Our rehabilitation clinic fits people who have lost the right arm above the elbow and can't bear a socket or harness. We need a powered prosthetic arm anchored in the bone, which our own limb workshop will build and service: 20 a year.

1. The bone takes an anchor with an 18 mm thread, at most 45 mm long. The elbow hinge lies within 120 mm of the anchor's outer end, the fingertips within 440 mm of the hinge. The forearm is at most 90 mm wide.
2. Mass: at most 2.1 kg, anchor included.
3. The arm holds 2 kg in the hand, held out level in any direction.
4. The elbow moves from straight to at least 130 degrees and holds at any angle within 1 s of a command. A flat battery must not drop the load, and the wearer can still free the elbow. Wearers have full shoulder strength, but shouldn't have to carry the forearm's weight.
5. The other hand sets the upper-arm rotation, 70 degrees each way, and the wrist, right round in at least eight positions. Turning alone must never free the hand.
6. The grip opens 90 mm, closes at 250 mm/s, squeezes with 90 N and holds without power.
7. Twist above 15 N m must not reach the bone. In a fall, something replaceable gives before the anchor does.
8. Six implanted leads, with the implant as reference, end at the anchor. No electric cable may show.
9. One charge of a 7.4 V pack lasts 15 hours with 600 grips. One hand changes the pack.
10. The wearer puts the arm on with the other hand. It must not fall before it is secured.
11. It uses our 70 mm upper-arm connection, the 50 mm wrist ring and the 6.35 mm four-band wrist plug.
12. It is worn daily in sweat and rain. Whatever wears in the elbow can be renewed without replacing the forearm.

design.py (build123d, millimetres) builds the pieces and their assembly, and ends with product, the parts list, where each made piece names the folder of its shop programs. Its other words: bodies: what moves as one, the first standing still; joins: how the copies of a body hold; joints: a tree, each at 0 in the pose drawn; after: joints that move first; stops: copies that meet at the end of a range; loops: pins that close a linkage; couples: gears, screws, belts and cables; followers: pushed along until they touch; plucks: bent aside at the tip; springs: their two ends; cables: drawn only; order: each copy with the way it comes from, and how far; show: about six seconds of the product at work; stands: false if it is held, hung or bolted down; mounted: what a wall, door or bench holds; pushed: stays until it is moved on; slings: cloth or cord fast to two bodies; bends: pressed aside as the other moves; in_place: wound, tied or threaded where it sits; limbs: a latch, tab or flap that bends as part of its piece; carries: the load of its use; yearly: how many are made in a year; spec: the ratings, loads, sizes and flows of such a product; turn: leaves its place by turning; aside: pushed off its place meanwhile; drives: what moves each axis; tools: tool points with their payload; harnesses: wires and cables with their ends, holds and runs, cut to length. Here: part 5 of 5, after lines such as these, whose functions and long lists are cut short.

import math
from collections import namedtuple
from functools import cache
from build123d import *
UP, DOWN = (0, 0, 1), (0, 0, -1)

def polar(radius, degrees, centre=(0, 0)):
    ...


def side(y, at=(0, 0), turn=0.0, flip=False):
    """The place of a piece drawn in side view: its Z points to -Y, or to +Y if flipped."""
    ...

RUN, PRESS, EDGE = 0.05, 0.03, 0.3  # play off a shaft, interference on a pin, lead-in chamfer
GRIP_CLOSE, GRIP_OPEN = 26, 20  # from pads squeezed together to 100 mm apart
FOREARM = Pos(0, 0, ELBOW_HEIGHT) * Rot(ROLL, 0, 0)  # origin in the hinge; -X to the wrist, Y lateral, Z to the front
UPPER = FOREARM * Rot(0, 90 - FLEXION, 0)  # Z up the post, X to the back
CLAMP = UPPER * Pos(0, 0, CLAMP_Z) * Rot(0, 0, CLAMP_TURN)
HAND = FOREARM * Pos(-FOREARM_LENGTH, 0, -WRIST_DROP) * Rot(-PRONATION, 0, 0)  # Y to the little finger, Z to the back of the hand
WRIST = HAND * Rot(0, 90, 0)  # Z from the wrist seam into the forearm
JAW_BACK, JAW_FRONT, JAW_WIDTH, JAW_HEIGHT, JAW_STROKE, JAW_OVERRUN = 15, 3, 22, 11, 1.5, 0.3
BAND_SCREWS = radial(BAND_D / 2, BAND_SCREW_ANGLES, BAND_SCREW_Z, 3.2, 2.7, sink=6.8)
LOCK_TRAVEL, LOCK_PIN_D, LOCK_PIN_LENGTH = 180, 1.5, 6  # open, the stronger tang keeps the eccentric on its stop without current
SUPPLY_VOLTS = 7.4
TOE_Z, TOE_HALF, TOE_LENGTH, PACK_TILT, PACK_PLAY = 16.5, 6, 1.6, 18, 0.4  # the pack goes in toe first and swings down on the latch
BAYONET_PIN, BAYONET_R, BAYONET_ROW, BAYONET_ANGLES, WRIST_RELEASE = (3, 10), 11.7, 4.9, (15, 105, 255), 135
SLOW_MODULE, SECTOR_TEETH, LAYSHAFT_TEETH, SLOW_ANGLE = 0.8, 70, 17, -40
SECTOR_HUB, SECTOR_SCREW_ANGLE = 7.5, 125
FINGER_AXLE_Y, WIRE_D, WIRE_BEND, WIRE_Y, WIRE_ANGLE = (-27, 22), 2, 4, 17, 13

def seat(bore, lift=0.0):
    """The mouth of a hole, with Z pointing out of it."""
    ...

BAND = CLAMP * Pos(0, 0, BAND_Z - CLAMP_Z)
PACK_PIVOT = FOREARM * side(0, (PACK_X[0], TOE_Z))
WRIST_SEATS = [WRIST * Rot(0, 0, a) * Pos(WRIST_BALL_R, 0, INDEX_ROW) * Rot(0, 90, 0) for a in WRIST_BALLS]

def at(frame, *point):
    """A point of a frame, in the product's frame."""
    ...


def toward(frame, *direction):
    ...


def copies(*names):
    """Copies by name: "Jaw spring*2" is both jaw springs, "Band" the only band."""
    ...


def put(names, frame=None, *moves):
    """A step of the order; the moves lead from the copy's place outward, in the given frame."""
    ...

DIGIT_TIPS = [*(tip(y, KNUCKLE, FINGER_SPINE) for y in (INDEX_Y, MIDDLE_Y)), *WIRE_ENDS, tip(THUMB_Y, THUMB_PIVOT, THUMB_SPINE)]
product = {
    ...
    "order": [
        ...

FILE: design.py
        *(put(names, UPPER, (0, 0, 35)) for names in ("Board foot*3", "Control board", "Stack connector-1, Board spacer*3", "Amplifier board",
                                                       "Stack connector-2, Board spacer-4, Board spacer-5, Board spacer-6", "Stimulator board", "Contact tower, Stack screw*3", "Housing")),
        {"group": "clamp", "steps": [
            put("Clamp body"), put("Clamp insert", CLAMP, (20, 0, 0)), put("Mouth seal", CLAMP, (0, 0, 15)),
            {"group": "jaw", "steps": [put("Jaw"), put("Jaw spring*2", CLAMP, (15, 0, 0))]}, {"group": "hub", "steps": [put("Clamp hub"), put("Tower seal", CLAMP, (0, 0, 15))]},
            *(put(names, CLAMP, (0, 0, -30)) for names in ("Back jaw", "@jaw", "@hub", "Hub screw*4", "Detent shim*4", "Detent spring*4", "Detent ball*4", "Thrust washer", "Detent plate",
                                                           "Hub shim", "Ring nut-1", "Band", "Plate screw*4"))]},
        put("Service bung", UPPER, (0, 15, 0)), put("@clamp", CLAMP, (0, 0, 30)), *(put(f"Band screw-{k + 1}", BAND * seat(b), (0, 0, 15)) for k, b in enumerate(BAND_SCREWS)),
        {"group": "hand", "steps": [
            put("Motor plate"), *(put(names, HAND, (0, -15, 0)) for names in ("Bearing inner-1, Bearing outer-1", "Finger bush-1", "Pinion bearing inner, Pinion bearing outer", "Motor pinion")),
            put("Grip motor, Grip motor shaft", HAND, (0, 25, 0)), put("Motor screw", HAND, (0, -25, 0)), put("Layshaft", HAND, (0, 70, 0)),
            {"group": "digits", "steps": [
                put("Thumb link"), put("Thumb pin", HAND, (0, 15, 0)), put("Finger pin", HAND, (0, -25, 0)), put("Thumb", HAND, (0, -15, 0)), put("Thumb bush", HAND, (0, -15, 0)),
                put("Finger-2", HAND, (0, 20, 0)), put("Finger sector", HAND, (0, 20, 0))]},
            put("@digits", HAND * side(0), (*polar(-50, SLOW_ANGLE), 0)), put("Thumb axle, Grip stop", HAND, (0, 45, 0)),
            {"group": "stem", "steps": [put("Wrist stem"), put("Wrist race, Coaxial socket", WRIST, (0, 0, 30))]}, put("@stem", HAND, (25, 0, 0)), put("Chassis screw-1, Chassis screw-3", HAND, (0, -20, 0)),
            {"group": "side plate", "steps": [put("Side plate"), put("Bearing inner-2, Bearing outer-2", HAND, (0, 15, 0)), put("Finger bush-2", HAND, (0, -15, 0))]},
            put("@side plate", HAND, (0, 30, 0)), put("Chassis screw-2, Chassis screw-4", HAND, (0, 20, 0)),
            *(put(name, HAND, (0, -25, 0)) for name in ("Clutch collar", "Clutch wheel", "Clutch plate", "Clutch spring", "Clutch washer", "Clutch nut", "Pinion bridge", "Bridge screw*2")),
            put("Finger axle", HAND, (0, 55, 0)), put("Finger-1", HAND, (0, -15, 0)), put("Finger spacer", HAND, (-10, 0, 25)), put("Tie screw", HAND, (0, -45, 0)),
            put("Sector screw", HAND * side(0, turn=SLOW_ANGLE + SECTOR_SCREW_ANGLE), (15, 0, 0)),
            put("Finger wire", HAND * side(0, turn=WIRE_ANGLE), (57, 0, 0), (0, 30, 0)), put("Wire screw", HAND, (0, 25, 0)), put("Inner hand", HAND, (-85, 0, 0)),
            *(put(f"{name} pad", HAND * place, (0, 0, -55)) for name, place in zip(("Index", "Middle", "Ring", "Little", "Thumb"), DIGIT_TIPS)),
            put("Hand board", HAND, (0, 0, -20)), put("Board screw-3, Board screw-4", HAND, (0, 0, -20)),
            put("Radial palm shell", HAND, (0, -40, 0)), put("Palm screw*2", HAND, (0, -25, 0)), put("Ulnar palm shell", HAND, (0, 60, 0)), put("Palm screw-3, Palm screw-4", HAND, (0, 30, 0)),
            put("Glove", HAND, (-180, 0, 0)), put("Cuff band") | {"in_place": "tied"}]},
        put("@hand", HAND, (-30, 0, 0)) | {"turn": {"at": at(WRIST), "axis": toward(WRIST, *UP), "angle": WRIST_RELEASE},  # with the release button held down
                                           "aside": {f"Wrist ball-{k + 1}": toward(place, 0, 0, 0.8) for k, place in enumerate(WRIST_SEATS)}},
        {"group": "pack", "steps": [put("Battery case"), put("Pack contacts, Cells", FOREARM, (0, 0, 20)), put("Battery lid", FOREARM, (0, 0, 20))]},
        put("@pack", PACK_PIVOT, (*polar(2, PACK_TILT), 0), (0, 35, 0)) | {"turn": {"at": at(PACK_PIVOT), "axis": toward(PACK_PIVOT, *UP), "angle": PACK_TILT}},
        {"group": "implant", "steps": [put("Fixture"), put("Lead socket", CLAMP, (0, 0, 25)),
                                       {"group": "abutment screw", "steps": [put("Abutment screw"), put("Lead plug", CLAMP, (0, 0, 15)), put("Feedthrough", CLAMP, (0, 0, -15))]},
                                       *(put(name, CLAMP, (0, 0, -80)) for name in ("Abutment", "Abutment seal", "@abutment screw"))]},
        put("@implant", CLAMP, (0, 0, 30)) | {"aside": {"Jaw-1": toward(CLAMP, JAW_STROKE - EDGE, 0, 0)}}, put("Clamp screw", CLAMP, (25, 0, 0))],
    "show": [
        {"move": {"grip": -GRIP_OPEN, "overload": 0, "turntable": 0, "elbow": 0, "wrist": 0}, "seconds": 0.6}, {"move": {"grip": GRIP_CLOSE}, "seconds": 0.7}, {"move": {"lock": LOCK_TRAVEL}, "seconds": 0.3},
        {"move": {"elbow": 80, "wrist": 60}, "seconds": 1.4}, {"move": {"turntable": 45}, "seconds": 0.8}, {"move": {"turntable": 0, "elbow": -25, "wrist": 0}, "seconds": 1.4},
        {"move": {"elbow": 0}, "seconds": 0.5}, {"move": {"lock": 0, "grip": 0}, "seconds": 0.6}],
    "carries": [{"on": copies("Finger*2"), "newtons": 20}],
    "spec": {"grams": 1650, "volts": SUPPLY_VOLTS, "run_hours": 15},
    "stands": False, "mounted": copies("Fixture")}
